Technicians who look after racks of servers need a screen, a keyboard and a pointing device at the rack. They need them only for minutes at a time and cannot give up shelf space. The product is a 1U LCD console KVM drawer: a rack drawer with a folding flat screen, a keyboard with number pad and a touchpad, with a built-in switch that connects them to any one of 16 computers.

Each computer's cable ends in a 15-pin high-density D-sub plug. The same size of connector serves a chained switch, a local monitor and a firmware port. One USB-A socket is also wanted. The computers must keep running while the console is taken out from the front, and its rear supports stay in the rack.

It is a middle-priced product, 3,000 a year. The maker is a rack-equipment firm with sheet-metal, machining, finishing and electronics assembly shops. It buys castings, mouldings, pressings, extrusions, rubber parts, modules and standard hardware.

| Need | Target or limit |
|---|---|
| Front mounting | EIA-310, 1U: holes 465.1 x 31.75 mm; body within 450 mm wide, 44.45 mm high |
| Rear posts | 686 to 1,067 mm behind the front ones |
| Depth behind rack face, without rear supports, plugs and leads | at most 740 mm |
| Projection before rack face, shut | at most 45 mm |
| Picture | at least 16 inch diagonal |
| Screen opening | at least 95 degrees, clear of the rack face; stays where left |
| Pull to open | at most 50 N |
| Accidental shove inward while in use | 250 N |
| Hands on the open drawer | 40 N typing; 100 N occasional lean |
| Mass | at most 16 kg |
| Supply | 100 to 240 V, IEC C14; at most 40 W |
| Room | 0 to 40 °C |
| Touchable metal | bonded to earth, IEC 62368-1 |

# The design

**Sharing out 43 mm of height**

The height rules everything. I take 43.4 mm of the 44.45 and stack it from the bottom: rail foot 0 to 2, tray floor at 6, deck at 20, rubber palm pads to 22, folded screen from 22 to 43. Nothing is left for a switch above or below the tray, so the switch goes behind it, in a fixed box from 435 to 660 mm behind the rack face.

Sixteen computers, a chained switch, a monitor and firmware make 19 ports. Their flanges are 30.8 wide, so one row needs 585 mm and the box is 404 wide. I use two boards 16 mm apart, with ten ports below and nine above. A USB-A socket stands at the end of the upper row. The mains lead leaves through the upper place left free. A C14 body is about 30 x 22, too tall for the wall above a port, so it hangs on a short lead.

Moving the box with the drawer would spare a cable arm, but would drag the computers' cables along. The box stays still.

**How far the drawer must come out**

An 18.5 inch module, 430.4 wide, just fits between the rails with its lid walls and 1.1 mm of air on each side. The lid reaches 356 above its hinge, which lies 348 behind the rack face. Opened 105 degrees it leans back 15, so its rear edge lies 356 sin 15 + 13.5 cos 15 = 105 mm behind the hinge. It needs 453 mm of travel to clear the rack; I set 470.

A three-member slide would give more travel than I need, and would put a third member into the 7 mm between rail and runner. A two-member ball slide does it, with 156 mm of its members still overlapping at full stroke.

The price is load. The palm rest is then 531 mm before the middle of the ball rows, so a 100 N lean makes 53 N m, and I estimate 22 N m more for the drawer itself. The slides are rated 20 kg. Spread along the inner member, that acts 241 mm out, or 47 N m. Typing at 40 N comes to 43 N m. The lean comes to 75.

The runners carry the tray on the slides. Beside the tray there is only room for an angle, but behind the lid they rise into a channel 32 high. The angle is weakest at a hole 285 mm back, through which a driver reaches the deck's screws. There the lean puts about 12 N m on each runner. With a net section modulus of about 74 mm³ that is some 160 MPa, and the drawer's own weight adds to it, so I choose S355 in 2 mm.

**Keeping it out while someone types**

A detent strong enough for a 250 N shove would also need 250 N to close. Instead a pawl on each runner rides on the fixed slide member and drops 2.5 mm in front of its end. The shove acts below the pawl's pivot and pulls it further in. One pawl alone bears on 2.3 x 1 mm of slide edge: 109 MPa. A thumb on each tail releases it.

**A lid that stays put**

I estimate the lid at 4.1 kg, which asks 6.8 N m nearly shut. A free hinge with a stop would hold it only when leaning back. Each hinge therefore has a friction stack, with the lid leaf squeezed between two greased bronze washers. A single disc spring, squeezed 0.23 mm, gives about 680 N and 0.8 N m; five nested give 3.4 kN. At 4.7 mm mean radius and 0.125 friction, 3,400 x 2 x 0.0047 x 0.125 = 4 N m, so the pair holds 8. Three such packs face to face spread the squeeze over 0.7 mm, so the nut can be turned until the hinge moves at 4 N m, and locked. Flats on the pin and a keyed washer keep lid movement from working the nut.

**Wires across a moving gap**

There is no height for a hanging loop. Two links 280 long fold side by side in the 71 mm between tray and box. Their outer pivots end 512 mm apart at full stroke, and the links could reach 562, so the arm never straightens. Screen, keyboard and earth leads are tied along it. The grommet holes open to a sheet edge, so a finished harness is laid in with its plugs on.

**Rack depth**

The rails are 660 long. Each has a guide welded outside it, and a separate hemmed bracket 590 long slides over the guide to the rear post. At 1,067 mm they still overlap by about 155. Screw heads on the rail's outside are countersunk so that the bracket passes. Undoing the front screws lets the console come forward off its brackets.

**Making 3,000 a year**

Most of the case is 1.2 mm DC01 sheet, turret punched, bent and powder coated. Threads sit in formed collars; seams and earth points are masked. Rails, runners, arm links and rear brackets are laser cut. Hinge leaves are 3 mm S355, nickel plated because paint would creep under the clamp load. Edges that hands meet are broken 0.2 mm with a brush wheel, slow work on long pieces. The handle is die-cast zinc, chromed, with one parting plane and a cored underside. The touchpad frame is moulded ABS, the keymats are pressed silicone, and the pads are die-cut rubber.

I buy the display module, its controller, keyboard, touchpad, slides, connectors and an enclosed 12 V, 50 W supply with universal input. The lid is fed at 12 V.

**Putting it together**

The box is filled first: lower board, spacers, upper board, jackscrews, supply, fuse, earth leads and harness, then the cover. Slides and runners go on the rails, and the rails and hangers on the box. Hinges are built and set on the bench, then closed into the lid with panel and boards. The tray is filled and screwed loosely to slotted holes in the runners, run in and out, and tightened. The cable arm and lid follow.

**Check against the brief**

- Front mounting: met. 449.4 wide behind the ears, about 449.5 coated, of 450; 43.4 high; slots on 465.1 x 31.75.
- Rear posts: met at both ends, with 155 mm of overlap at 1,067 and rails that end at 660, short of posts at 686. At 1,067 I expect the box to sag about a millimetre, to be tested.
- Depth: met, 666 of 740 mm, to the cord bushing.
- Projection: met, 38 of 45 mm, to the handle.
- Picture: met, 18.5 inch against 16.
- Opening: met, 105 degrees against 95, 17 mm before the rack face, or about 15 with the pawls' play. A neighbour standing further out than that is struck first.
- Staying where left: met on paper, 8 N m against 6.8. The margin is thin: each spring stack may lose only about 0.1 mm before the lid sinks near shut. To be tested over life.
- Pull: two 20 N detents make 40 N; with slide and cable friction, to be tested.
- Shove: the slide's edge holds by calculation, even on one pawl, at 109 MPa where soft DC01 sheet bears at least 140; the pivot screws, in 2 mm of thread, are to be tested.
- Hands: typing isn't shown yet, 43 of 47 N m; the margin is thin and rests on my estimate for the drawer, so its weight and centre must be worked out from the parts, and the load then tested. The lean is missed as a rated load, 75 against 47, and the drawer is not a shelf. The slides must be rated 35 kg, which spread the same way carries 83 N m; whether 7 x 18 mm has room for that is to be worked out with their maker, and the lean then tested.
- Mass: met, 14.5 of 16 kg.
- Supply: met on paper, 34 of 40 W, from a supply rated 50 W that takes 100 to 240 V through the C14. The bought modules use 17 W; the rest, for switch boards and losses, is to be measured.
- Room: to be tested. There is no fan, only 69 vents of 4.5 mm in the box front.
- Earth: toothed washers and green leads bond box, tray and hinges; to be tested. The lid and its handle have only the greased hinge washers for a path, so a green lead from tray to lid must be added.
- Removal from the front: met, after the rear cables are unplugged. The computers have their own supplies and run on, and the rear brackets stay in the rack.
- Price: not costed.

Two limits remain. Nothing is sealed against spills, and only the detents hold the drawer shut in transport, so the unit is carried level or in its carton. Tipped on its front, though, the lid alone weighs 40 N, all that the detents hold, and the drawer can run out at whoever carries it. A sprung latch between tray and rail must catch by itself as the drawer shuts, at the cost of one more movement to open it. Its place, its spring and how a finger frees it are still to be worked out, for the runners and pawls sweep nearly all the room between tray and rail as the drawer comes out.

The model that follows has neither the stronger slides, the latch nor the lid's earth lead yet. I won't release the console until it has all three.

design.py (build123d, millimetres) builds the pieces and their assembly, and ends with product, the parts list, where each made piece names the folder of its shop programs. Its other words: bodies: what moves as one, the first standing still; joins: how the copies of a body hold; joints: a tree, each at 0 in the pose drawn; holds_by: the pair that keeps a setting, or hand, or load; stops: copies that meet at the end of a range; loops: pins that close a linkage; followers: pushed along until they touch; cables: drawn only; order: each copy with the way it comes from, and how far; show: about six seconds of the product at work; stands: false if it is held, hung or bolted down; mounted: what a wall, door or bench holds; beside: lies by the product; carries: the load of its use; yearly: how many are made in a year; spec: the ratings, loads, sizes and flows of such a product; tools: tool points with their payload. Part 1 of 2:

FILE: design.py
"""1U rack console: a sliding keyboard tray with a folding LCD, and a 16-port KVM switch behind it."""
from math import asin, cos, degrees, hypot, radians, sin

from build123d import *


# Sheet and fastenings
T, HEAVY, BEND = 1.2, 2, 1  # case sheet, rail sheet, usual inside radius of a bend
EDGE, HEAVY_EDGE = T + BEND, HEAVY + BEND  # from an outside face to where its bend begins
FIT = 0.3  # room for coat and bending where one sheet lies inside another
BREAK = 0.2  # on the cut edges that a hand meets
COLLAR = {3: 1.2, 4: 1.3}  # height of the tapped collars
CLEAR, FLAT_HEAD = {3: 3.4, 4: 4.5}, {3: 5, 4: 7}
PCB, PCB_HOLE, STANDOFF_D, POST_D, GROOVE = 1.6, 3.2, 4.2, 7.1, 1.5
TEETH_T, TEETH_SINK = 0.4, 5.6  # toothed washers for M3: the flat one's thickness, the conical one's countersink

# Frame; y = 0 is the front of the ears, which follow EIA-310, 1U
HEIGHT, DEPTH, EAR_X, RACK_X, RACK_PITCH, RACK_SLOT = 43.4, 660, 241.3, 232.55, 31.75, (10, 7)
RAIL_X, LIP_X, FOOT_X, LIP_END = 220, 224.7, 207.5, 360
GUIDE_Y, GUIDE_L, GUIDE_H, RIB_L, RIB_W, RIB_H = 552, 170, 21.9, 156, 8, 1.8  # coated, the guide has 0.25 of play in the bracket
BRACKET_L, BRACKET_W, HEM, GUIDE_LEAD = 590, 21, 3.5, 3  # for racks 686 to 1067 deep
HANGER_Y, FINGER_X, HOOK_Y, HOOK_Z = 369, 209, 466, 35

# Slides, runners and lock-out catches
STROKE, SLIDE_X, SLIDE_T = 470, 211, 1  # at its stop the lid stands 17 before the rack
OUTER_Y, INNER_Y, SLIDE_END, OUTER_H, INNER_H, BALL = 30, 15, 656, 18, 13, 2.5
SLIDE_Z = HEAVY + OUTER_H / 2  # the outer member stands on the rail's foot
OUTER_HOLES, INNER_HOLES = (45, 237, 352, 461, 645), (40, 190, 340, 490, 625)
RUNNER_X, RUNNER_NECK, RUNNER_ROW, RUNNER_RISE, RUNNER_TOP = 185, 203, 194, 372, 36
RUNNER_SLOT, DRIVER_HOLE = (5.4, 3.4), 5.5  # the slots let each runner settle to its slide before it is screwed tight
CATCH_T, CATCH_NOSE, CATCH_TAIL, CATCH_W, CATCH_R, CATCH_PLAY, CATCH_Z, CATCH_SHOULDER = 2.5, 60, 35, 11, 3, 1.5, 27, 4
CATCH_Y = OUTER_Y + STROKE - CATCH_PLAY - CATCH_NOSE
CATCH_DROP = degrees(asin((OUTER_H - INNER_H) / 2 / CATCH_NOSE))  # the nose falls on to the inner member
CATCH_LIFT = degrees(asin((CATCH_Z - CATCH_W / 2 - SLIDE_Z - OUTER_H / 2) / (CATCH_TAIL - CATCH_R)))  # the tail meets the outer one

# Tray
TRAY_X, TRAY_Z, DECK_Z, DECK_FRONT, DECK_REAR, PAN_REAR = 204, 6, 20, 2, 316, 364
TRAY_POST = 6  # standoffs under the keyboard and the selector board
KEY, KEY_GAP, F_ROW, KEYS_Y, KEYS_X, NUMBERS_X = 18.1, 0.8, 12, 99.5, -184.5, 109
KEY_ROWS = ([1] * 4 + [4.5] + [1] * 7, [2.25] + [1] * 10 + [1.25, 1, 1], [1.75] + [1] * 11 + [1.75, 1],
            [1.5] + [1] * 14, [1] * 13 + [1.5, 1], [15.5 / 16] * 16)  # widths, from the front row
PAD_T, PAD_Y, PAD_D, PAD_END = 2, 46, 74, 200
TOUCH_X, TOUCH_W, TOUCH_T, TOUCH_FACE, TOUCH_OFF, CLICK_Y, CLICK_D = -58, 76, 1.5, (62, 46), 6, -25, 11
SELECT_Y, SELECT_PITCH, SELECT_D, SWITCH_H, SKIN = 282, 20, 12, 1.5, 1
SELECT_GAP = DECK_Z - T - TRAY_Z - TRAY_POST - PCB  # from the selector board up to the deck
KEY_HOLE, LAMP_HOLE = SELECT_D + 1, 3.5
SELECT_X = [(k - 3.5) * SELECT_PITCH for k in range(8)]
PORT_LAMPS = [(x + dx, 299) for dx in (-4.5, 4.5) for x in SELECT_X]
LOCK_LAMPS = [(x, 255) for x in (150, 165, 180)]
SELECTOR = (-94, 244, 194, 308)  # left, front, right, rear
SELECTOR_HOLES = [(-86, 262), (-86, 301), (0, 262), (86, 262), (86, 301), (188, 301), (188, 268)]
KEYS_FRONT, KEYS_REAR, KEYS_LEAD, PILLAR = 93, 209, 40, 5  # pillars hold the keyboard's front and bear the palm rest
PILLAR_HOLES, KEYBOARD_HOLES = [(85 * k, KEYS_FRONT) for k in range(-2, 3)], [(170 * k, KEYS_REAR) for k in range(-1, 2)]
SHELF, SHELF_Y, SHELF_PITCH, SHELF_POST = (94, 50), -5, (86, 40), 4  # the plate under the touchpad

# Lid, drawn upright about its hinge line; its face looks to -y
PIVOT_Y, PIVOT_Z, LEAN, LEAN_STOP = 348, 29.5, 13, 15
FACE, BACK, LID_LOW, LID_TOP, RIM = -7.5, 13.5, -5, 356, 6.5
PANEL, GLASS, PICTURE, PICTURE_Z, FOAM = (430.4, 254.6, 10.9), (416, 236, 1.5), (409.8, 230.4), 216.7, 1
PANEL_FIT = 0.5  # the module may be 0.5 off its size; shims under its screws are picked to suit
LID_X = PANEL[0] / 2 + PANEL_FIT + T
PANEL_HOLES, EDGE_Y, RIM_NOTCHES, NOTCH_W = (145, 295), 2.5, (103, 148, 297, 342), 2.5
LID_POST, LID_POST_D, WELD_FLANGE = 6, 5, 6.5  # welded bushes that carry the boards
MENU_X, MENU_Z, MENU_PITCH, MENU_D, MENU_WINDOW = -76, 57.5, 19, 11, (103, 17)
MENU_BOARD, MENU_HOLES, MENU_LEAD = (-66, -17, 66, 17), [(-60, 0), (60, 0)], 10
SCALER_X, SCALER_Z, SCALER, SCALER_HOLES = 65, 42, (130, 60), [(x, y) for x in (-60, 60) for y in (-25, 25)]
BOW_SPAN, BOW_RISE, BOW_SCREW, BOW_TAP = 147, 30, 61.5, 7.2
BOW_CROWN, BOW_FOOT = (6, 6.2), (9, 10.7)  # width and thickness
BOW_R = (BOW_SPAN**2 / 4 + BOW_RISE**2) / (2 * BOW_RISE)

# Hinges; the stack runs inward from the tray leaf
HINGE_X, EYE, PIN_D, PIN_FLATS, PIN_L, PIN_THREAD, PIN_HEAD = 160, 6, 6, 4.5, 24, 7, 2
FRICTION_T, DISC_D, DISC_T, DISC_CONE = 0.8, 12.5, 0.7, 0.3
PACKS, NESTED, DISC_SQUEEZE = 3, 5, 0.23  # packs face to face, each squeezed so far: 3.4 kN over 0.7 of travel
LEAF_T, KEYED_T, LEAF_NOSE, LID_LEAF_HOLES = 3, 1.5, -30, (172.5, 190.5)
LEAF_TAIL, LEAF_ROWS, LEAF_HOLES, LID_LEAF_H = 32, (191, 200), (-24, 26), 78
LEAF_BACK = 20  # the upright ends here, short of the harness's loop at the folded arm's elbow, and only the foot runs on
PIN_PLAY, KEYED_PLAY = 0.2, 0.1
LID_LEAF_X = HINGE_X - LEAF_T - FRICTION_T
KEYED_X = LID_LEAF_X - LEAF_T - FRICTION_T
PACK_X = [KEYED_X - KEYED_T - k * (NESTED * DISC_T + DISC_CONE - DISC_SQUEEZE) for k in range(PACKS + 1)]

# Cable arm
ARM_X, ARM_BOX_Y, ARM_TRAY_Y, ARM_L, ARM_POST, ARM_TAB = -115, 416, 374, 280, 8, 15
LINK_T, LINK_W, LINK_H, LINK_KNEE, LINK_HOLE, SHOULDER, TIES = 1, 16, 7, 240, 5.4, 2.8, (55, 135, 215)
LINK_SET = (ARM_BOX_Y - ARM_TRAY_Y) / 2  # the links lie side by side, so that the harness turns at this radius
ARM_SWING = degrees(asin((LINK_SET + STROKE / 2) / hypot(ARM_L, LINK_SET)) - asin(LINK_SET / hypot(ARM_L, LINK_SET)))
LEAD_SLANT, LEAD_SLOT = 25, 18  # the lid's lead enters at a slant to the hinge line, through an oval grommet, and so is mostly twisted

# Switch box
BOX_X, BOX_Y, BOX_Z, SEAM_X, BOX_POST, TIER = 202, 435, HEAVY, 190.5, 4, 16
WALL_Y = DEPTH - T  # inside of the rear wall
MAIN_Z = BOX_Z + BOX_POST
UPPER_Z = MAIN_Z + PCB + TIER
PORT_X = [-183 + 37 * k for k in range(10)]
PORT_AXIS, PORT_FLANGE, JACK_PITCH, JACK_D, LEG_Y = 6.25, (30.8, 12.5), 25, 2.85, -5.4  # DE-15, with 4-40 jackscrews
USB_X, USB_AXIS, EARTH_X, RESET_X, RESET_Z, CORD_X, CORD_Z, CORD_D = 177.5, 3.9, 192.5, 190, 11.5, PORT_X[8], 32.5, 6.8
USB_LEG_X, USB_LEG_Y = 6.57, DEPTH - 10.3
MAIN_BOARD, UPPER_BOARD = (-199, 550, 198, WALL_Y - 0.5), (-199, 574, 188, WALL_Y - 0.5)
BOARD_HOLES = [(PORT_X[k] + 18.5, y) for k in (0, 3, 6, 9) for y in (582, 638)]
SUPPLY, SUPPLY_AT, SUPPLY_HOLES = (99, 82, 30), (60, 492), [(x, y) for x in (-37, 37) for y in (-31, 31)]
STUDS_AT = [(168, 508, 90), (140, 505, -90), (-70, 490, 90), (-175, 500, -90)]  # earth of lead, supply, cover and tray, and the way each lug lies
BOX_LIP, JACK_SLOT = 14, 3.6  # top of the lip behind the cover's front wall; room for the boards' heights
FUSE_AT, FUSE_L, FUSE_PITCH = (165, 468), 40, 20
VENT_D, VENT_PITCH, VENT_X, VENTS = 4.5, 8, -4, (23, 3)
HEADER_Y, UPPER_HEADER_Y, LID_HEADER, TRAY_HEADER, LINK_HEADER, POWER_HEADER = 557, 581, -160, -130, 100, 182

UP, DOWN, FRONT, REAR, SIDES = (0, 0, 1), (0, 0, -1), (0, -1, 0), (0, 1, 0), (1, -1)
ON, UNDER, CORNER = (Align.CENTER, Align.CENTER, Align.MIN), (Align.CENTER, Align.CENTER, Align.MAX), (Align.MIN,) * 3


def seat(x, y, z, out):
    """A place on a face; its z axis points out of the face."""
    return Location(Plane((x, y, z), x_dir=(0, 1, 0) if out[0] else (1, 0, 0), z_dir=out))


def sunk(places, depth):
    return [p * Pos(0, 0, -depth) for p in places]


# Where the screws and clinch parts sit
RAIL_SCREWS = [seat(s * RAIL_X, y, SLIDE_Z, (s, 0, 0)) for s in SIDES for y in OUTER_HOLES]
RUNNER_SCREWS = [seat(s * (SLIDE_X - HEAVY), y, SLIDE_Z, (-s, 0, 0)) for s in SIDES for y in INNER_HOLES]
CATCH_PIVOTS = [seat(s * SLIDE_X, CATCH_Y, CATCH_Z, (s, 0, 0)) for s in SIDES]
PAN_SCREWS = [seat(s * RUNNER_ROW, y, TRAY_Z - HEAVY, DOWN) for s in SIDES for y in (30, 140, 250)]
DECK_SCREWS = [seat(s * TRAY_X, y, 12.5, (s, 0, 0)) for s in SIDES for y in (55, 170, 285)]
DRIVER_HOLES = sunk(DECK_SCREWS, TRAY_X - SLIDE_X)  # with the drawer out, the deck comes off through these
LEAF_SCREWS = [seat(s * x, PIVOT_Y + dy, TRAY_Z - HEAVY, DOWN) for s in SIDES for x in LEAF_ROWS for dy in LEAF_HOLES]
LEAF_TAPS = [Pos(0, -PIVOT_Y, -PIVOT_Z) * p for p in sunk(LEAF_SCREWS, HEAVY)]  # about the hinge line
TRAY_POSTS = [Pos(x, y, TRAY_Z) for x, y in PILLAR_HOLES + KEYBOARD_HOLES + SELECTOR_HOLES]
SHELF_POSTS = [seat(TOUCH_X + p.position.X, PAD_Y + SHELF_Y + p.position.Y, DECK_Z, DOWN) for p in GridLocations(*SHELF_PITCH, 2, 2)]
FOOT_SCREWS = [seat(s * (SEAM_X + 5), y, 0, DOWN) for s in SIDES for y in (460, 620)]
HANGER_SCREWS = [seat(s * (SEAM_X + 5), y, HEIGHT, UP) for s in SIDES for y in (475, 640)]
COVER_SCREWS = [seat(s * (SEAM_X - 5), y, HEIGHT, UP) for s in SIDES for y in (460, 625)] + [seat(x, DEPTH - 7, HEIGHT, UP) for x in (-102, 0, 102)]
FRONT_SCREWS = [seat(x, BOX_Y, BOX_LIP - 4, FRONT) for x in (-165, -55, 55, 165)]
SUPPLY_SCREWS = [seat(SUPPLY_AT[0] + x, SUPPLY_AT[1] + y, BOX_Z, DOWN) for x, y in SUPPLY_HOLES]
FUSE_SCREWS = [seat(FUSE_AT[0], FUSE_AT[1] + s * FUSE_PITCH / 2, BOX_Z, DOWN) for s in SIDES]
BOX_POSTS = [Pos(x, y, BOX_Z) for x, y in BOARD_HOLES]
PORTS = [Pos(x, WALL_Y, z + PCB + PORT_AXIS) for z, row in ((MAIN_Z, PORT_X), (UPPER_Z, PORT_X[:8] + PORT_X[9:])) for x in row]
JACKSCREWS = [p * seat(s * JACK_PITCH / 2, T, 0, REAR) for p in PORTS for s in SIDES]
USB, EARTH, BUSH = Pos(USB_X, DEPTH, UPPER_Z + PCB + USB_AXIS), seat(EARTH_X, DEPTH, CORD_Z, REAR), seat(CORD_X, DEPTH, CORD_Z, REAR)
BOX_GROMMET, DECK_GROMMET = seat(ARM_X - 25, BOX_Y, BOX_LIP + 9.5, FRONT), seat(ARM_X - 29, DECK_REAR, 12.3, REAR) * Rot(0, 0, 180)
BOX_STUDS = [Pos(x, y, BOX_Z) * Rot(0, 0, turn) for x, y, turn in STUDS_AT]
COVER_STUD, PAN_STUD = seat(ARM_X - 3, BOX_Y, 27, REAR), Pos(-54, PAN_REAR - 10, TRAY_Z) * Rot(0, 0, 180)
# the same for the lid, about its hinge line
PANEL_SCREWS = [seat(s * LID_X, 0, z, (s, 0, 0)) for s in SIDES for z in PANEL_HOLES]
LID_SCREWS = [p for s in SIDES for p in (seat(s * 150, EDGE_Y, LID_TOP, UP), seat(s * 110, EDGE_Y, LID_LOW, DOWN))]
SIDE_SCREWS = [seat(s * LID_X, EDGE_Y, z, (s, 0, 0)) for s in SIDES for z in (20, 70)]  # through bezel and back into the lid leaf
HINGE_SCREWS = [seat(s * x, BACK, 9, REAR) for s in SIDES for x in LID_LEAF_HOLES]
PANEL_TAPS = sunk(PANEL_SCREWS, T + PANEL_FIT)
LID_LEAF_TAPS = sunk(SIDE_SCREWS, 2 * T + FIT) + sunk(HINGE_SCREWS, T)
HANDLE_SCREWS = [seat(s * BOW_SCREW, 2, LID_TOP - T, DOWN) for s in SIDES]
MENU, SCALER_SEAT = seat(MENU_X, FACE + T + LID_POST + PCB, MENU_Z, FRONT), seat(SCALER_X, BACK - T - LID_POST, SCALER_Z, FRONT)
MENU_POSTS = [seat(MENU_X + x, FACE + T, MENU_Z + z, REAR) for x, z in MENU_HOLES]
SCALER_POSTS = [seat(SCALER_X + x, BACK - T, SCALER_Z + z, FRONT) for x, z in SCALER_HOLES]
SCREEN, LID_GROMMET = seat(0, FACE + T + FOAM, PICTURE_Z, FRONT), seat(-50, 0.8, LID_LOW, DOWN)


def folded(axis, points, start, end, t=T, radius=BEND):
    """Sheet whose middle follows the points, in the plane across the axis, from start to end along it."""
    plane, sign = {"x": (Plane.YZ, 1), "y": (Plane.XZ, -1), "z": (Plane.XY, 1)}[axis]
    with BuildPart() as sheet:
        with BuildSketch(plane.offset(sign * start)):
            with BuildLine():
                FilletPolyline(*points, radius=radius + t / 2)
            trace(line_width=t)
        extrude(amount=end - start, dir=plane.z_dir * sign)
    return sheet.part


def channel(axis, left, right, web, tips, start, end, t=T):
    """A U of sheet, by its outside faces."""
    mid = web + (t if tips > web else -t) / 2
    return folded(axis, [(left + t / 2, tips), (left + t / 2, mid), (right - t / 2, mid), (right - t / 2, tips)], start, end, t)


def block(xs, ys, zs, mode=Mode.ADD):
    with Locations((min(xs), min(ys), min(zs))):
        Box(abs(xs[1] - xs[0]), abs(ys[1] - ys[0]), abs(zs[1] - zs[0]), align=CORNER, mode=mode)


def holes(places, d, t=T):
    with Locations(*places):
        Cylinder(d / 2, 2 * t, mode=Mode.SUBTRACT)


def countersinks(places, d=3, t=T, head=None):
    holes(places, CLEAR[d], t)
    with Locations(*places):
        Cone(0, *[(head or FLAT_HEAD[d]) / 2] * 2, align=UNDER, mode=Mode.SUBTRACT)


def keyhole(place, d, stretch=0):
    """A grommet's hole with a narrower throat to the sheet's edge: the harness goes in with its plugs and grommets on"""
    with BuildPart() as hole:
        with BuildSketch(place):
            SlotOverall(d + stretch, d)
            Rectangle(round(0.85 * d) + stretch, 2 * d, align=(Align.CENTER, Align.MAX))
        extrude(amount=-T)
    return hole.part


def collars(places, d=3):
    with Locations(*places):
        Cylinder((d + T) / 2, T + COLLAR[d], align=UNDER)
    holes(places, d, T + COLLAR[d])


def deburred(sheet, over=HEAVY + 0.1, bores=()):
    """The folded piece with its cut edges broken, and its round holes of these bores; edges up to `over` long are drawn square"""
    normals = {edge: [] for edge in sheet.edges() if edge.length > over and (not edge.is_closed or round(2 * edge.radius, 2) in bores)}
    for face in sheet.faces():
        for edge in face.edges().filter_by(lambda edge: edge in normals):
            normals[edge].append(face.normal_at(edge @ 0))
    return sheet - [sweep(Plane(edge @ 0, x_dir=n[0], z_dir=edge % 0) * RegularPolygon(BREAK, 4), edge)
                    for edge, n in normals.items() if abs(n[0].dot(n[-1])) < 0.01]


def on_side(places, side=1):
    return [p for p in places if p.position.X * side > 0]


def left_hand(piece):
    return mirror(piece, Plane.YZ)


def rack_ear(inner):
    """The face of an ear; EIA-310 slots for M5 or M6."""
    with BuildSketch() as ear:
        with Locations((inner, 0)):
            Rectangle(EAR_X - inner, HEIGHT, align=(Align.MIN, Align.CENTER))
        fillet(ear.vertices().group_by(Axis.X)[-1], 2.5)
        with Locations((RACK_X, 0)), GridLocations(0, RACK_PITCH, 1, 2):
            SlotOverall(*RACK_SLOT, mode=Mode.SUBTRACT)
    return ear.sketch


# ---- Fixed frame
def make_rail_right():
    web, mid, top = RAIL_X - HEAVY / 2, HEAVY / 2, HEIGHT - HEAVY_EDGE
    with BuildPart() as rail:
        add(folded("z", [(LIP_X, mid), (web, mid), (web, DEPTH - mid), (FINGER_X, DEPTH - mid)], HEAVY_EDGE, top, HEAVY))
        with BuildSketch(Plane.XZ):
            with Locations((0, HEIGHT / 2)):
                add(rack_ear(RAIL_X + 3))
        extrude(amount=-HEAVY)
        add(folded("y", [(web, top - 1), (web, HEIGHT - mid), (LIP_X, HEIGHT - mid)], HEAVY_EDGE + 1, LIP_END, HEAVY))
        add(folded("y", [(web, top), (web, mid), (FOOT_X, mid)], HEAVY_EDGE, DEPTH - HEAVY_EDGE, HEAVY))
        block((SEAM_X, FOOT_X), (BOX_Y, DEPTH - HEAVY_EDGE), (0, HEAVY))  # the box stands here
        fillet(rail.edges().filter_by(Axis.Z).filter_by_position(Axis.X, FOOT_X, FOOT_X).sort_by(Axis.Y)[0], 4)
        block((RAIL_X - HEAVY, RAIL_X), (HANGER_Y, HOOK_Y - 2), (top, HEIGHT - T))  # carries the hanger
        countersinks(on_side(RAIL_SCREWS), 4, HEAVY)
        countersinks(on_side(FOOT_SCREWS), 3, HEAVY, TEETH_SINK)
    return rail.part


def make_rail_left():
    return left_hand(make_rail_right())


def make_guide():
    """The rear bracket's hems slide behind its edges; the rib is spot-welded to the rail."""
    with BuildPart() as guide:
        Box(GUIDE_L, GUIDE_H, T, align=ON)
        chamfer(guide.edges().filter_by(Axis.Z), GUIDE_LEAD)  # leads the bracket on
        for z, mode in ((T, Mode.ADD), (0, Mode.SUBTRACT)):
            with BuildSketch(Plane.XY.offset(z)):
                RectangleRounded(RIB_L + 2 * RIB_H, RIB_W + 2 * RIB_H, 2 + RIB_H)
            extrude(amount=RIB_H, taper=45, mode=mode)
    return guide.part


def make_bracket():
    """Rear bracket, lying on its hems, with its ear up."""
    web, mid = 2 * BEND + T, BRACKET_W / 2
    with BuildPart() as bracket:
        with BuildSketch(Plane.YZ):
            with Locations((0, EDGE)):
                SlotCenterToCenter(BRACKET_W, 2 * EDGE)
                SlotCenterToCenter(BRACKET_W, 2 * BEND, mode=Mode.SUBTRACT)
            Rectangle(BRACKET_W - 2 * HEM, 2 * EDGE, mode=Mode.SUBTRACT)
        extrude(amount=BRACKET_L - 12)
        block((0, BRACKET_L), (-mid, mid), (web, web + T))
        block((BRACKET_L - T, BRACKET_L), (-mid, mid), (web, 10))
        for x, radius in ((BRACKET_L - T, BEND), (BRACKET_L, EDGE)):
            fillet(bracket.edges().filter_by(Axis.Y).filter_by_position(Axis.X, x - 0.1, x + 0.1).sort_by(Axis.Z)[0], radius)
        with BuildSketch(Plane((BRACKET_L, 0, web + T - LIP_X), x_dir=UP, z_dir=(-1, 0, 0))):
            add(rack_ear(LIP_X + 1.5))
        extrude(amount=T)
    return bracket.part


def make_hanger_right():
    """Lies on the rail, hooks over it and holds the top of the switch box."""
    hook = RAIL_X + FIT + T / 2
    with BuildPart() as hanger:
        add(folded("y", [(SEAM_X, HEIGHT - T / 2), (hook, HEIGHT - T / 2), (hook, HOOK_Z)], HOOK_Y, DEPTH))
        block((SEAM_X, RAIL_X - BEND), (BOX_Y, HOOK_Y), (HEIGHT - T, HEIGHT))
        block((FINGER_X, RAIL_X), (HANGER_Y, HOOK_Y - 2.5), (HEIGHT - T, HEIGHT))
        countersinks(on_side(HANGER_SCREWS))
    return hanger.part


def make_hanger_left():
    return left_hand(make_hanger_right())

def slide_member(height, web, lip, front, tapped):
    """A channel of the ball slide, for the right side, about its middle height."""
    out = SLIDE_T if web > lip else -SLIDE_T
    with BuildPart() as member:
        add(folded("y", [(lip, z) if end else (web - out / 2, z) for z, end in
                         (((height - SLIDE_T) / 2, 1), ((height - SLIDE_T) / 2, 0), ((SLIDE_T - height) / 2, 0), ((SLIDE_T - height) / 2, 1))],
                   front, SLIDE_END, SLIDE_T, 0.5))
        places = [seat(web, y, 0, (out, 0, 0)) for y in tapped]
        with Locations(*places):
            Cylinder(2.5, 2.4, align=UNDER)
        holes(places, 4, 2.4)
    return member.part


def ball_rows(y):
    return Locations(*[seat(SLIDE_X + 3.3, y, s * ((OUTER_H + INNER_H) / 4 - SLIDE_T / 2), REAR) for s in SIDES])

def make_slide_outer():
    web = RAIL_X - HEAVY
    with BuildPart() as outer:
        add(slide_member(OUTER_H, web, SLIDE_X + 1.2, OUTER_Y, OUTER_HOLES))
        with ball_rows(OUTER_Y + 4):
            Cylinder(BALL / 2, SLIDE_END - STROKE - OUTER_Y - 10, align=ON)
        block((SLIDE_X + 1.2, web), (SLIDE_END, SLIDE_END + SLIDE_T), (-5, 5))  # stop, shut
        for s in SIDES:
            block((web - 3.4, web), (SLIDE_END - STROKE - 8, SLIDE_END - STROKE - 4), (s * 3, s * 5))  # stops, open
    return outer.part


def make_slide_inner():
    with BuildPart() as inner:
        add(slide_member(INNER_H, SLIDE_X, SLIDE_X + 5, INNER_Y, INNER_HOLES))
        with ball_rows(0):
            Cylinder(BALL / 2 + 0.05, DEPTH, align=ON, mode=Mode.SUBTRACT)
        for s in SIDES:
            block((SLIDE_X, SLIDE_X + 5), (SLIDE_END - 4, SLIDE_END), (s * 3, s * 5))
        with Locations(*[seat(SLIDE_X, p.position.Y, 0, (1, 0, 0)) for p in on_side(DRIVER_HOLES)]):
            Cylinder(DRIVER_HOLE / 2 + 1.5, 2 * SLIDE_T, mode=Mode.SUBTRACT)  # access holes
    return inner.part


# ---- Tray
def make_runner_right():
    """Carries the tray on the slide's inner member: an angle beside the tray, a channel behind the lid"""
    web, leg, flange, low, high = SLIDE_X - HEAVY / 2, TRAY_Z - HEAVY / 2, RUNNER_TOP - HEAVY / 2, SLIDE_Z + INNER_H / 2, RUNNER_TOP - 2 * HEAVY
    with BuildPart() as runner:
        add(folded("y", [(RUNNER_NECK, leg), (web, leg), (web, low)], INNER_Y, SLIDE_END, HEAVY, HEAVY))
        with BuildSketch(Plane.XY.offset(TRAY_Z - HEAVY)):  # wide under the pan, it narrows to pass the box
            Polygon((RUNNER_X, INNER_Y), (RUNNER_NECK, INNER_Y), (RUNNER_NECK, BOX_Y - 2), (RUNNER_X, PAN_REAR + 20), align=None)
        extrude(amount=HEAVY)
        with BuildSketch(Plane.YZ.offset(SLIDE_X)):  # behind the lid it rises, to carry the tray pulled out
            Polygon((RUNNER_RISE - 120, low), (SLIDE_END, low), (SLIDE_END, high), (RUNNER_RISE, high), (RUNNER_RISE - 8, low + 2), (RUNNER_RISE - 60, low + 2), align=None)
        extrude(amount=-HEAVY)
        add(folded("y", [(web, high - 1), (web, flange), (RUNNER_NECK, flange)], PAN_REAR + 20, SLIDE_END, HEAVY, HEAVY))
        with BuildSketch(*on_side(PAN_SCREWS + LEAF_SCREWS)):
            SlotOverall(*RUNNER_SLOT)
        extrude(amount=-HEAVY, mode=Mode.SUBTRACT)
        countersinks(on_side(RUNNER_SCREWS), 4, HEAVY)
        holes(on_side(DRIVER_HOLES), DRIVER_HOLE, HEAVY)
        holes(on_side(CATCH_PIVOTS), 4, HEAVY)
    return runner.part


def make_runner_left():
    return left_hand(make_runner_right())


def make_catch():
    """Pawl whose nose rides on the slide's outer member and drops before its end at full stroke; a thumb on its tail lifts it"""
    edge, sole = CATCH_W / 2, SLIDE_Z + OUTER_H / 2 - CATCH_Z
    with BuildPart() as catch:
        with BuildSketch() as outline:
            Polygon((-CATCH_TAIL, -edge), (CATCH_NOSE - 12, -edge), (CATCH_NOSE - 8, sole), (CATCH_NOSE, sole), (CATCH_NOSE, edge),
                    (25 - CATCH_TAIL, edge), (17 - CATCH_TAIL, 12), (-CATCH_TAIL, 12), align=None)
            fillet([v for v in outline.vertices() if v.X < 0 or v.Y > 0], CATCH_R)
            Circle(2.6, mode=Mode.SUBTRACT)
        extrude(amount=CATCH_T / 2, both=True)
    return catch.part


def make_pan():
    half, front, top, floor = TRAY_X - T - FIT, DECK_FRONT + T + FIT, DECK_Z - EDGE, (TRAY_Z, TRAY_Z + T)
    with BuildPart() as pan:
        add(channel("y", -half, half, TRAY_Z, top, front + EDGE, PAN_REAR - EDGE))
        add(channel("x", front, PAN_REAR, TRAY_Z, top, EDGE - half, half - EDGE))
        block((-HINGE_X, ARM_X + ARM_TAB + 4), (PAN_REAR - EDGE - 1, PAN_REAR), (TRAY_Z, top), Mode.SUBTRACT)  # the harness comes in here
        block((-HINGE_X, ARM_X + ARM_TAB), (PAN_REAR - 10, ARM_TRAY_Y + 20), floor)  # tab under the cable arm and its loop
        for s in SIDES:  # the hinges stand on the runners here
            block((s * (HINGE_X - 8), s * half), (DECK_REAR + 0.5, BOX_Y), (TRAY_Z, top), Mode.SUBTRACT)
        collars(sunk(DECK_SCREWS, T + FIT) + sunk(PAN_SCREWS, HEAVY))
        holes(TRAY_POSTS, STANDOFF_D)
        holes([Pos(ARM_X, ARM_TRAY_Y, TRAY_Z)], POST_D)
        holes([PAN_STUD], 4)
    return pan.part


def make_deck():
    top, skin = DECK_Z, (DECK_Z - T, DECK_Z)
    with BuildPart() as deck:
        add(channel("y", -TRAY_X, TRAY_X, top, TRAY_Z + 0.2, DECK_FRONT + EDGE, DECK_REAR - EDGE))
        add(folded("x", [(DECK_FRONT + T / 2, TRAY_Z), (DECK_FRONT + T / 2, top - T / 2), (20, top - T / 2)], EDGE - TRAY_X, TRAY_X - EDGE))
        add(folded("x", [(DECK_REAR - T / 2, TRAY_Z + T), (DECK_REAR - T / 2, top - T / 2), (300, top - T / 2)], 4 - TRAY_X, TRAY_X - 4))
        block((KEYS_X - 0.5, KEYS_X + sum(KEY_ROWS[0]) * KEY + 0.5), (KEYS_Y - 0.5, KEYS_Y + 5 * KEY + F_ROW + 0.5), skin, Mode.SUBTRACT)
        block((NUMBERS_X - 0.5, NUMBERS_X + 4 * KEY + 0.5), (KEYS_Y - 0.5, KEYS_Y + 5 * KEY + 0.5), skin, Mode.SUBTRACT)
        with Locations((TOUCH_X, PAD_Y, top)):
            Box(TOUCH_W - 6, PAD_D - 6, T, align=UNDER, mode=Mode.SUBTRACT)
        holes([Pos(x, SELECT_Y, top) for x in SELECT_X], KEY_HOLE)
        holes([Pos(x, y, top) for x, y in PORT_LAMPS + LOCK_LAMPS], LAMP_HOLE)
        holes(SHELF_POSTS, STANDOFF_D)
        add(keyhole(DECK_GROMMET, 6), mode=Mode.SUBTRACT)
        countersinks(DECK_SCREWS)
    return deck.part


def make_keyboard():
    caps = [(KEYS_X + KEY * (sum(row[:k]) + w / 2), KEYS_Y + KEY * n, w * KEY, F_ROW if n == 5 else KEY) for n, row in enumerate(KEY_ROWS) for k, w in enumerate(row)]
    numbers = [(0, 0, 2, 1), (2, 0, 1, 1), (3, 0, 1, 2), (3, 2, 1, 2), (3, 4, 1, 1)] + [(k, n, 1, 1) for k in range(3) for n in range(1, 5)]
    caps += [(NUMBERS_X + KEY * (k + w / 2), KEYS_Y + KEY * n, w * KEY, d * KEY) for k, n, w, d in numbers]
    with BuildPart() as keyboard:
        block((-188, 188), (KEYS_FRONT - 5, KEYS_REAR + 5), (0, PCB))
        holes([Pos(x, y) for x, y in PILLAR_HOLES + KEYBOARD_HOLES], PCB_HOLE, PCB)
        with BuildSketch(Plane.XY.offset(PCB)):
            for x, y, w, d in caps:
                with Locations((x, y + d / 2)):
                    Rectangle(w - KEY_GAP, d - KEY_GAP)
        extrude(amount=DECK_Z + 0.4 - TRAY_Z - TRAY_POST - PCB, taper=4)
    return keyboard.part


def palm_pad(width):
    with BuildPart() as pad:
        with BuildSketch():
            RectangleRounded(width, PAD_D, 2)
        extrude(amount=PAD_T)
    return pad.part


def make_pad_left():
    return palm_pad(PAD_END + TOUCH_X - TOUCH_W / 2 - 1)


def make_pad_right():
    return palm_pad(PAD_END - TOUCH_X - TOUCH_W / 2 - 1)


def make_touchpad_frame():
    """The two buttons are tongues that bend about their outer ends."""
    with BuildPart() as frame:
        with BuildSketch():
            RectangleRounded(TOUCH_W, PAD_D, 2)
        extrude(amount=TOUCH_T, taper=3)
        with BuildSketch():  # rib that enters the deck
            RectangleRounded(TOUCH_W - 6.4, PAD_D - 6.4, 1.5)
            RectangleRounded(TOUCH_W - 8.8, PAD_D - 8.8, 0.5, mode=Mode.SUBTRACT)
        extrude(amount=-T)
        with BuildSketch():
            with Locations((0, TOUCH_OFF)):
                RectangleRounded(*TOUCH_FACE, 1)
        extrude(amount=TOUCH_T, taper=-20, mode=Mode.SUBTRACT)
        with BuildSketch():
            with Locations((0, CLICK_Y)):
                Rectangle(1, CLICK_D)
                with GridLocations(0, CLICK_D, 1, 2):
                    SlotOverall(TOUCH_FACE[0], 1)
        extrude(amount=TOUCH_T, mode=Mode.SUBTRACT)
    return frame.part


def make_touchpad():
    with BuildPart() as pad:
        with Locations((0, TOUCH_OFF)):
            Box(TOUCH_FACE[0] + 4, TOUCH_FACE[1] + 4, 1.6, align=UNDER)
        block((-25, 25), (SHELF_Y - SHELF[1] / 2, SHELF_Y + SHELF[1] / 2), (-SHELF_POST, -1.6))
        with Locations((0, CLICK_Y, -1.6)), GridLocations(16, 0, 2, 1):
            Cylinder(2.5, 1.5, align=ON)  # the switches under the buttons
    return pad.part


def make_touchpad_plate():
    """Screwed under the deck's window, it carries the touchpad and its switches"""
    with BuildPart() as plate:
        Box(*SHELF, T, align=UNDER)
        with GridLocations(*SHELF_PITCH, 2, 2):
            Hole(CLEAR[3] / 2)
    return plate.part


def keymat(keys, pitch, d, gap, length):
    """Silicone skin on ribs between board and panel; each cap has a plunger over its switch."""
    with BuildPart() as mat:
        with BuildSketch():
            RectangleRounded(keys * pitch + 2, pitch + 2, 2)
            with GridLocations(pitch, 0, keys, 1):
                RectangleRounded(pitch - 2, pitch - 2, 2, mode=Mode.SUBTRACT)
        extrude(amount=gap - SKIN)
        with BuildSketch(Plane.XY.offset(gap)):
            RectangleRounded(length, pitch + 2, 2)
        extrude(amount=-SKIN)
        with Locations((0, 0, gap)), GridLocations(pitch, 0, keys, 1):
            Cylinder(d / 2, T + 0.8, align=ON)
            Cylinder(2, gap - SWITCH_H - 0.5, align=UNDER)
        fillet(mat.edges().group_by(Axis.Z)[-1], 0.6)
    return mat.part


def make_selector_keymat():
    return keymat(8, SELECT_PITCH, SELECT_D, SELECT_GAP, 8 * SELECT_PITCH + 2)


def make_menu_keymat():
    with BuildPart() as mat:
        add(keymat(5, MENU_PITCH, MENU_D, LID_POST, 2 * MENU_BOARD[2] - 2))
        holes([Pos(x, y) for x, y in MENU_HOLES], WELD_FLANGE, LID_POST)
    return mat.part


def bare_board(outline, screws, legs=()):
    x0, y0, x1, y1 = outline
    with BuildPart() as board:
        block((x0, x1), (y0, y1), (0, PCB))
        holes([Pos(x, y) for x, y in [*screws, *legs]], PCB_HOLE, PCB)
    return board.part


def make_selector_board():
    return bare_board(SELECTOR, SELECTOR_HOLES)


# ---- Hinges
def double_d(play):
    with BuildSketch() as section:
        Circle((PIN_D + PIN_PLAY) / 2)
        Rectangle(PIN_FLATS + play, 2 * PIN_D, mode=Mode.INTERSECT)
    return section.sketch


def make_tray_leaf_right():
    """About the hinge line. The lid leaf lands on its heel when fully open; its foot leads the torque into the runner."""
    floor, deck, plate, stop = TRAY_Z - PIVOT_Z, DECK_Z - PIVOT_Z, HINGE_X - LEAF_T / 2, radians(LEAN_STOP)
    heel, root, toe = (12 * cos(stop), -12 * sin(stop)), floor + 7, LEAF_ROWS[1] + 5
    with BuildPart() as leaf:
        with BuildSketch(Plane.YZ.offset(HINGE_X)):
            Polygon((LEAF_NOSE, root), (LEAF_BACK, root), (LEAF_BACK, deck), (15, deck), heel, (0, 0), (-2.5, 5.3), (LEAF_NOSE, deck), align=None)
            Circle(EYE)
            add(double_d(PIN_PLAY), mode=Mode.SUBTRACT)
        extrude(amount=-LEAF_T)
        add(folded("y", [(plate, root + 1), (plate, floor + LEAF_T / 2), (toe, floor + LEAF_T / 2)], LEAF_NOSE, LEAF_BACK, LEAF_T, LEAF_T))
        with BuildSketch(Plane.XY.offset(floor)):
            Polygon((HINGE_X + 3 * LEAF_T, LEAF_BACK), (toe, LEAF_BACK), (toe, LEAF_TAIL), (RUNNER_X, LEAF_TAIL), align=None)
        extrude(amount=LEAF_T)
        holes(on_side(LEAF_TAPS), 3, LEAF_T)
    return leaf.part


def make_tray_leaf_left():
    return left_hand(make_tray_leaf_right())


def make_lid_leaf_right():
    """A channel inside the lid, which leads the torque out to the bezel's side wall."""
    plate, foot, wall = LID_LEAF_X - LEAF_T / 2, BACK - T - LEAF_T / 2, LID_X - 2 * T - FIT - LEAF_T / 2
    with BuildPart() as leaf:
        with BuildSketch(Plane.YZ.offset(LID_LEAF_X)):
            Polygon((-4.5, 0), (EYE, 0), (EYE, LID_LEAF_H), (-3, LID_LEAF_H), align=None)
            Circle(EYE)
        extrude(amount=-LEAF_T)
        add(folded("z", [(plate, EYE - 1), (plate, foot), (wall, foot), (wall, -3)], 0, LID_LEAF_H, LEAF_T, LEAF_T))
        holes([seat(LID_LEAF_X, 0, 0, (1, 0, 0))], PIN_D + PIN_PLAY, LEAF_T)
        holes(on_side(LID_LEAF_TAPS), 3, LEAF_T)
    return leaf.part


def make_lid_leaf_left():
    return left_hand(make_lid_leaf_right())


def make_hinge_pin():
    """Its flats key it to the tray leaf and the keyed washer. The stack is greased, and its nut set to 4 N m of hinge friction and locked with threadlocker."""
    with BuildPart() as pin:
        Cylinder(PIN_D / 2, PIN_L, align=UNDER)
        chamfer(pin.edges().sort_by(Axis.Z)[0], 0.7)
        for s in SIDES:
            block((s * PIN_FLATS / 2, s * PIN_D), (-PIN_D, PIN_D), (-PIN_L, 0), Mode.SUBTRACT)
        Cylinder(EYE - 0.5, PIN_HEAD, align=ON)
        chamfer(pin.edges().sort_by(Axis.Z)[-1], 0.5)
    return pin.part


def washer(outside, bore, t):
    with BuildPart() as ring:
        Cylinder(outside / 2, t, align=ON)
        Hole(bore / 2)
    return ring.part


def make_friction_washer():
    return washer(2 * EYE, PIN_D + 2 * PIN_PLAY, FRICTION_T)


def make_keyed_washer():
    with BuildPart() as keyed:
        with BuildSketch():
            Circle(DISC_D / 2)
            add(double_d(KEYED_PLAY), mode=Mode.SUBTRACT)
        extrude(amount=KEYED_T)
    return keyed.part


def make_disc_spring():
    """DIN 2093 A 12.5, drawn free."""
    with BuildPart() as disc:
        with BuildSketch(Plane.XZ):
            Polygon((DISC_D / 2, 0), (DISC_D / 2, DISC_T), (3.1, DISC_T + DISC_CONE), (3.1, DISC_CONE), align=None)
        revolve(axis=Axis.Z)
    return disc.part


# ---- Lid
def lid_shell(half, low, high, web, tips):
    with BuildPart() as shell:
        add(channel("z", -half, half, web, tips, low + EDGE, high - EDGE))
        mid = web + (T if tips > web else -T) / 2
        add(folded("x", [(tips, low + T / 2), (mid, low + T / 2), (mid, high - T / 2), (tips, high - T / 2)], EDGE - half, half - EDGE))
    return shell.part


def make_bezel():
    skin = (FACE, FACE + T)
    with BuildPart() as bezel:
        add(lid_shell(LID_X, LID_LOW, LID_TOP, FACE, BACK))
        with Locations(seat(0, FACE, PICTURE_Z, FRONT)):
            Box(PICTURE[0] + 1, PICTURE[1] + 1, T, align=UNDER, mode=Mode.SUBTRACT)
        with Locations(seat(MENU_X, FACE, MENU_Z, FRONT)):
            Box(*MENU_WINDOW, T, align=UNDER, mode=Mode.SUBTRACT)
        for s in SIDES:  # room for the hinge, and a slot that takes the tray leaf as the lid shuts
            block((s * (HINGE_X - PIN_L - 1), s * (HINGE_X + 3)), (FACE, BACK), (LID_LOW, EYE + 1.5), Mode.SUBTRACT)
            block((s * (HINGE_X - 5), s * (HINGE_X + 1)), skin, (0, 3 - LEAF_NOSE), Mode.SUBTRACT)
        countersinks(PANEL_SCREWS + LID_SCREWS + SIDE_SCREWS)
        holes(HANDLE_SCREWS, CLEAR[3])
        add(keyhole(LID_GROMMET, 8, LEAD_SLOT), mode=Mode.SUBTRACT)
    return bezel.part


def make_lid_back():
    inset = T + FIT
    with BuildPart() as back:
        add(lid_shell(LID_X - inset, LID_LOW + inset, LID_TOP - inset, BACK, BACK - RIM))
        with Locations(*sunk(LID_SCREWS + SIDE_SCREWS, inset)):  # tabs on the rim
            Box(14, 14, T, align=UNDER)
        for s in SIDES:
            block((s * (HINGE_X - PIN_L - 1), s * (HINGE_X + 3)), (FACE, BACK), (LID_LOW, 2), Mode.SUBTRACT)
        for z in RIM_NOTCHES:  # reliefs in the right rim
            block((LID_X - inset - EDGE - 0.5, LID_X), (FACE, BACK), (z - NOTCH_W / 2, z + NOTCH_W / 2), Mode.SUBTRACT)
        collars(sunk(LID_SCREWS, inset))
        holes(sunk(SIDE_SCREWS, inset), CLEAR[3])
        countersinks(HINGE_SCREWS)
    return back.part


def make_panel():
    """The display module's frame and backlight, with its tapped side holes."""
    with BuildPart() as panel:
        with Locations(SCREEN):
            Box(*PANEL, align=UNDER)
            Box(GLASS[0] + 3, GLASS[1] + 3, GLASS[2], align=UNDER, mode=Mode.SUBTRACT)
        holes(PANEL_TAPS, 3, 4.5)
    return panel.part


def make_glass():
    with BuildPart() as glass:
        Box(*GLASS, align=UNDER)
    return glass.part


def make_foam_strip():
    """Drawn free; the panel squeezes it by a third"""
    with BuildPart() as strip:
        with BuildSketch():
            RectangleRounded(PICTURE[0], 8, 1)
        extrude(amount=1.5 * FOAM)
    return strip.part

def make_scaler():
    """Video module with its backlight driver"""
    with BuildPart() as scaler:
        add(bare_board((-SCALER[0] / 2, -SCALER[1] / 2, SCALER[0] / 2, SCALER[1] / 2), SCALER_HOLES))
        block((-10, 10), (-10, 10), (PCB, 4.5))  # scaler chip
        block((35, 48), (-6, 7), (PCB, 8))  # backlight coil
        for xs, ys in (((-64, -58), (-18, -2)), ((-64, -58), (2, 18)), ((-16, 16), (23, 29)), ((30, 44), (23, 29))):
            block(xs, ys, (PCB, 6.5))  # headers: console, keys, LVDS, backlight
    return scaler.part


def make_menu_board():
    return bare_board(MENU_BOARD, MENU_HOLES)

def bow():
    """Round at its crown, it swells toward its feet."""
    with BuildPart() as handle:
        for angle in range(-51, 52, 17):
            wide, thick = (crown + (foot - crown) * (angle / 40) ** 2 for crown, foot in zip(BOW_CROWN, BOW_FOOT))
            with BuildSketch(Plane(Pos(0, 0, BOW_RISE - BOW_R) * Rot(0, angle, 0) * seat(0, 0, BOW_R - thick / 2, (1, 0, 0)))):
                Ellipse(wide / 2, thick / 2)
        loft()
        split(bisect_by=Plane.XY)
    return handle.part


def bow_core():
    """The groove under the bow that keeps the casting's walls even"""
    with BuildPart() as core:
        with BuildSketch():
            SlotOverall(2 * BOW_SCREW - 10, 3.8)
        extrude(amount=BOW_RISE, taper=1.5)
        with Locations(seat(0, 0, BOW_RISE - BOW_R, REAR)):
            Cylinder(BOW_R - 2.5, BOW_FOOT[0], mode=Mode.INTERSECT)
        fillet(core.edges().filter_by(lambda edge: edge.bounding_box().min.Z > 1), 0.8)
    return core.part


def make_handle():
    with BuildPart() as handle:
        add(bow())
        add(bow_core(), mode=Mode.SUBTRACT)
        holes([Pos(s * BOW_SCREW, 0) for s in SIDES], 3, BOW_TAP)
    return handle.part


# ---- Cable arm
def make_tray_link():
    """A channel in which the harness is tied; its walls run past the post, and a cranked lug reaches the elbow"""
    web = LINK_W - 2 * (LINK_T + BEND)
    with BuildPart() as link:
        add(channel("x", -LINK_W / 2, LINK_W / 2, 0, LINK_H, -10, LINK_KNEE - 6, LINK_T))
        with BuildSketch():
            SlotCenterPoint((LINK_KNEE / 2, 0), (0, 0), web)
            SlotCenterPoint(((LINK_KNEE + ARM_L) / 2, LINK_SET / 2), (ARM_L, LINK_SET), web)
        extrude(amount=LINK_T)
        holes([Pos(0, 0), Pos(ARM_L, LINK_SET)], LINK_HOLE)
    return link.part


def make_box_link():
    return mirror(make_tray_link(), Plane.XZ)


def make_cable_tie():
    with BuildPart() as tie:
        with BuildSketch(Plane.YZ):
            with Locations((0, LINK_H / 2)):
                RectangleRounded(LINK_W + 2, LINK_H + 2, 1)
                Rectangle(LINK_W, LINK_H, mode=Mode.SUBTRACT)
        extrude(amount=1.25, both=True)
        block((-2.3, 2.3), (-2.5, 2.5), (LINK_H, LINK_H + 3.6))
    return tie.part


# ---- Switch box
def d_shape(width, height, corner):
    with BuildSketch() as d:
        Trapezoid(width, height, 80, rotation=180)
        fillet(d.vertices(), corner)
    return d.sketch


def make_box_base():
    top, mid, front = HEIGHT - T, T / 2, BOX_Y + 2 * T + 0.1
    wall = [(SEAM_X - 10, top - mid), (BOX_X - mid, top - mid), (BOX_X - mid, BOX_Z + mid)]
    with BuildPart() as base:
        add(folded("y", wall + [(-x, z) for x, z in wall[::-1]], front, DEPTH - EDGE))
        add(folded("x", [(DEPTH - 10, BOX_Z + mid), (DEPTH - mid, BOX_Z + mid), (DEPTH - mid, top)], EDGE - BOX_X, BOX_X - EDGE))
        block((-127.5, 127.5), (WALL_Y, DEPTH), (top - EDGE - 0.6, top), Mode.SUBTRACT)
        add(folded("x", [(DEPTH - mid, top - 6), (DEPTH - mid, top - mid), (DEPTH - 13, top - mid)], -125, 125))
        block((-SEAM_X, SEAM_X), (BOX_Y, front + 3), (BOX_Z, BOX_Z + T), Mode.SUBTRACT)
        block((ARM_X - ARM_TAB, ARM_X + ARM_TAB), (ARM_BOX_Y - 10, front + 3), (BOX_Z, BOX_Z + T))  # tab for the cable arm
        for span in ((2.5 - SEAM_X, ARM_X - ARM_TAB - 2.5), (ARM_X + ARM_TAB + 2.5, SEAM_X - 2.5)):  # lips that close the front seam
            add(folded("x", [(front + 5, BOX_Z + mid), (BOX_Y + T + mid, BOX_Z + mid), (BOX_Y + T + mid, BOX_LIP)], *span))
        with BuildSketch(Plane.XZ.offset(-DEPTH)):
            with Locations((CORD_X, CORD_Z)):
                Circle(6)
                Rectangle(12, 10.8, mode=Mode.INTERSECT)
            with Locations(*[(p.position.X, p.position.Z) for p in PORTS]):
                add(d_shape(20.6, 11.2, 3))
                SlotCenterToCenter(JACK_PITCH, JACK_SLOT)
            with Locations((USB_X, USB.position.Z)):
                Rectangle(14, 6.6)
        extrude(amount=T, mode=Mode.SUBTRACT)
        holes([seat(RESET_X, DEPTH, RESET_Z, REAR)], 2.5)
        collars(sunk(HANGER_SCREWS + COVER_SCREWS + FRONT_SCREWS, T) + sunk(FOOT_SCREWS, HEAVY))
        collars([EARTH], 4)
        countersinks(SUPPLY_SCREWS + FUSE_SCREWS)
        holes(BOX_POSTS, STANDOFF_D)
        holes([Pos(ARM_X, ARM_BOX_Y, BOX_Z)], POST_D)
        holes(BOX_STUDS, 4)
    return base.part


def make_box_cover():
    low, half = BOX_Z + T + 0.2, SEAM_X - 0.3
    with BuildPart() as cover:
        add(folded("x", [(DEPTH, HEIGHT - T / 2), (BOX_Y + T / 2, HEIGHT - T / 2), (BOX_Y + T / 2, low)], -half, half))
        block((-BOX_X, BOX_X), (BOX_Y, BOX_Y + T), (low, HEIGHT - EDGE - 1))
        countersinks(COVER_SCREWS + FRONT_SCREWS)
        holes([COVER_STUD], 4)
        add(keyhole(BOX_GROMMET, 14.2), mode=Mode.SUBTRACT)
        with Locations(seat(VENT_X, BOX_Y, BOX_LIP + 12, FRONT)), GridLocations(VENT_PITCH, VENT_PITCH, *VENTS):  # vents before the supply
            Cylinder(VENT_D / 2, 2 * T, mode=Mode.SUBTRACT)
    return cover.part


def port_legs(row):
    return [(x + s * JACK_PITCH / 2, WALL_Y + LEG_Y) for x in row for s in SIDES]


def make_main_board():
    return bare_board(MAIN_BOARD, BOARD_HOLES, port_legs(PORT_X))


def make_upper_board():
    with BuildPart() as board:
        add(bare_board(UPPER_BOARD, BOARD_HOLES, port_legs(PORT_X[:8] + PORT_X[9:])))
        holes([Pos(USB_X + s * USB_LEG_X, USB_LEG_Y) for s in SIDES], 2.3, PCB)
    return board.part


def port_shell(width, height):
    """DE-15 shell, about the front of its flange."""
    with BuildPart() as shell:
        with BuildSketch(Plane.XZ):
            RectangleRounded(*PORT_FLANGE, 1)
            with GridLocations(JACK_PITCH, 0, 2, 1):
                Circle(1.55, mode=Mode.SUBTRACT)
        extrude(amount=0.5)
        with BuildSketch(Plane.XZ):
            add(d_shape(width, height, 2.5))
        extrude(amount=-6)
        with BuildSketch(Plane.XZ.offset(0.5)):
            add(d_shape(width - 1, height - 0.9, 2.05))
        extrude(amount=-6.5, mode=Mode.SUBTRACT)
    return shell.part


def port_body(pins=False):
    """DE-15 insulator, with its board locks and threaded bushes; the socket's contacts mirror the plug's."""
    contacts = [seat((k - 2) * 2.29 + (dx if pins else -dx), -0.5, z, REAR) for z, dx in ((1.98, -0.3), (0, 0.85), (-1.98, -0.3)) for k in range(5)]
    with BuildPart() as body:
        block((-PORT_FLANGE[0] / 2, PORT_FLANGE[0] / 2), (-9.1, -0.5), (-PORT_AXIS, PORT_AXIS))
        with Locations(*[(s * JACK_PITCH / 2, LEG_Y, -PORT_AXIS) for s in SIDES]):
            Cylinder(1.5, PCB + 1, align=UNDER)
        holes([seat(s * JACK_PITCH / 2, 0, 0, REAR) for s in SIDES], JACK_D, 6)
        if not pins:
            with BuildSketch(Plane.XZ.offset(0.5)):
                add(d_shape(16.1, 7, 2.05))
            extrude(amount=-6.5)
        with Locations(*contacts):
            Cylinder(0.4 if pins else 0.5, 6 if pins else 6.5, align=ON, mode=Mode.ADD if pins else Mode.SUBTRACT)
    return body.part


def make_usb_socket():
    """USB type A, for a plug of 12 x 4.5."""
    with BuildPart() as usb:
        block((-6.6, 6.6), (-14, 0), (-2.9, 2.9))
        block((-6.6, 6.6), (-14, -3), (-USB_AXIS, 0))
        with Locations(*[(s * USB_LEG_X, USB_LEG_Y - DEPTH, 0) for s in SIDES]):
            Box(0.4, 1.6, USB_AXIS + PCB + 1, align=UNDER)
        block((-6.25, 6.25), (-9, 0), (-2.55, 2.55), Mode.SUBTRACT)
        block((-5.5, 5.5), (-9, -0.5), (0.1, 1.9))
    return usb.part


def terminal(k):
    """The supply's screws: L, N, earth, minus, plus."""
    return (SUPPLY[0] / 2 - 8.5, 9.5 * k - 33.25, 17)


def make_supply():
    """Enclosed 50 W supply; a screw may enter its base by 2 at most"""
    length, width, height = SUPPLY
    with BuildPart() as supply:
        Box(length, width, 1.5, align=ON)
        block((-length / 2, length / 2 - 17), (-width / 2, width / 2), (0, height))
        block((0, length / 2 - 1.5), (terminal(-0.6)[1], terminal(4.6)[1]), (0, terminal(0)[2]))
        for k in range(6):
            with Locations(terminal(k - 0.5)):
                Box(14, 1.5, 8, align=ON)
        with Locations((-8.5, 0, height)), GridLocations(8, 8, 8, 8):
            Cylinder(2.5, 2, mode=Mode.SUBTRACT)
        holes([Pos(x, y) for x, y in SUPPLY_HOLES], 3, 2)
    return supply.part


def make_fuse_holder():
    """Covered block for a 5 x 20 fuse in the live core, with a terminal at each end"""
    with BuildPart() as holder:
        Box(14, FUSE_L, 10, align=ON)
        Box(12, FUSE_L - 12, 20, align=ON)
        holes([Pos(0, s * FUSE_PITCH / 2) for s in SIDES], 3, 5)
    return holder.part


def make_bushing():
    with BuildPart() as bushing:
        Cylinder(5.9, T + 0.1, align=UNDER)
        with Locations((0, 0, -T - 0.1)):
            Cone(5.1, 6.5, 8.3, align=UNDER)  # snaps behind the wall
        Box(20, 10.6, 30, mode=Mode.INTERSECT)
        Cylinder(7.5, 6.4, align=ON)
        Box(20, 13.2, 30, mode=Mode.INTERSECT)
        fillet(bushing.faces().sort_by(Axis.Z)[-1].edges(), 0.8)
        Hole(CORD_D / 2)
    return bushing.part


def make_plug():
    """IEC 60320 C14, moulded on the lead; its mouth looks to +z."""
    def outline(w, h, cut):
        return [(-w / 2, -h / 2), (w / 2, -h / 2), (w / 2, h / 2 - cut), (w / 2 - cut, h / 2), (cut - w / 2, h / 2), (-w / 2, h / 2 - cut)]
    with BuildPart() as plug:
        for z, w, h in ((-42, 17, 15), (-30, 26, 20), (-19, 29, 21)):
            with BuildSketch(Plane.XY.offset(z)):
                RectangleRounded(w, h, 6.5)
        loft()
        with Locations((0, 0, -42)):
            Cylinder(10, 4)
            Cone(4.8, 6.5, 24, align=UNDER)
        with Locations(*[(0, 0, z) for z in (-49, -55, -61)]), GridLocations(0, 11, 1, 2):
            Box(16, 4, 2, mode=Mode.SUBTRACT)
        with BuildSketch():
            Polygon(*outline(30, 22, 6.5), align=None)
        extrude(amount=-19)
        with BuildSketch():
            Polygon(*outline(24.25, 16.3, 4.8), align=None)
        extrude(amount=-17, mode=Mode.SUBTRACT)
        for x, y, length in ((-7, -2, 12), (7, -2, 12), (0, 2, 15)):
            with Locations((x, y, -17)):
                Box(2, 4, length, align=ON)
    return plug.part


# ---- Standard parts
def grommet(hole, bore, flange, thick, stretch=0):
    with BuildPart() as ring:
        with BuildSketch(Plane.XY, Plane.XY.offset(-GROOVE - thick)):
            SlotOverall(flange + stretch, flange)
        extrude(amount=thick)
        fillet(ring.edges().filter_by(Plane.XY), 0.4 * thick)
        for d, depth, mode in ((hole, GROOVE, Mode.ADD), (bore, GROOVE + thick, Mode.SUBTRACT)):
            with BuildSketch(Plane.XY.offset(-GROOVE / 2)):
                SlotOverall(d + stretch, d)
            extrude(amount=depth - GROOVE / 2, both=True, mode=mode)
    return ring.part


def relief_tie(bundle):
    """Drawn tight round the harness behind a grommet, whose bore its head cannot pass"""
    with BuildPart() as tie:
        Cylinder(bundle / 2 + 1, 2.5, align=UNDER)
        block((bundle / 2, bundle / 2 + 3.6), (-2.5, 2.5), (-4.7, 0))
        Hole(bundle / 2)
    return tie.part
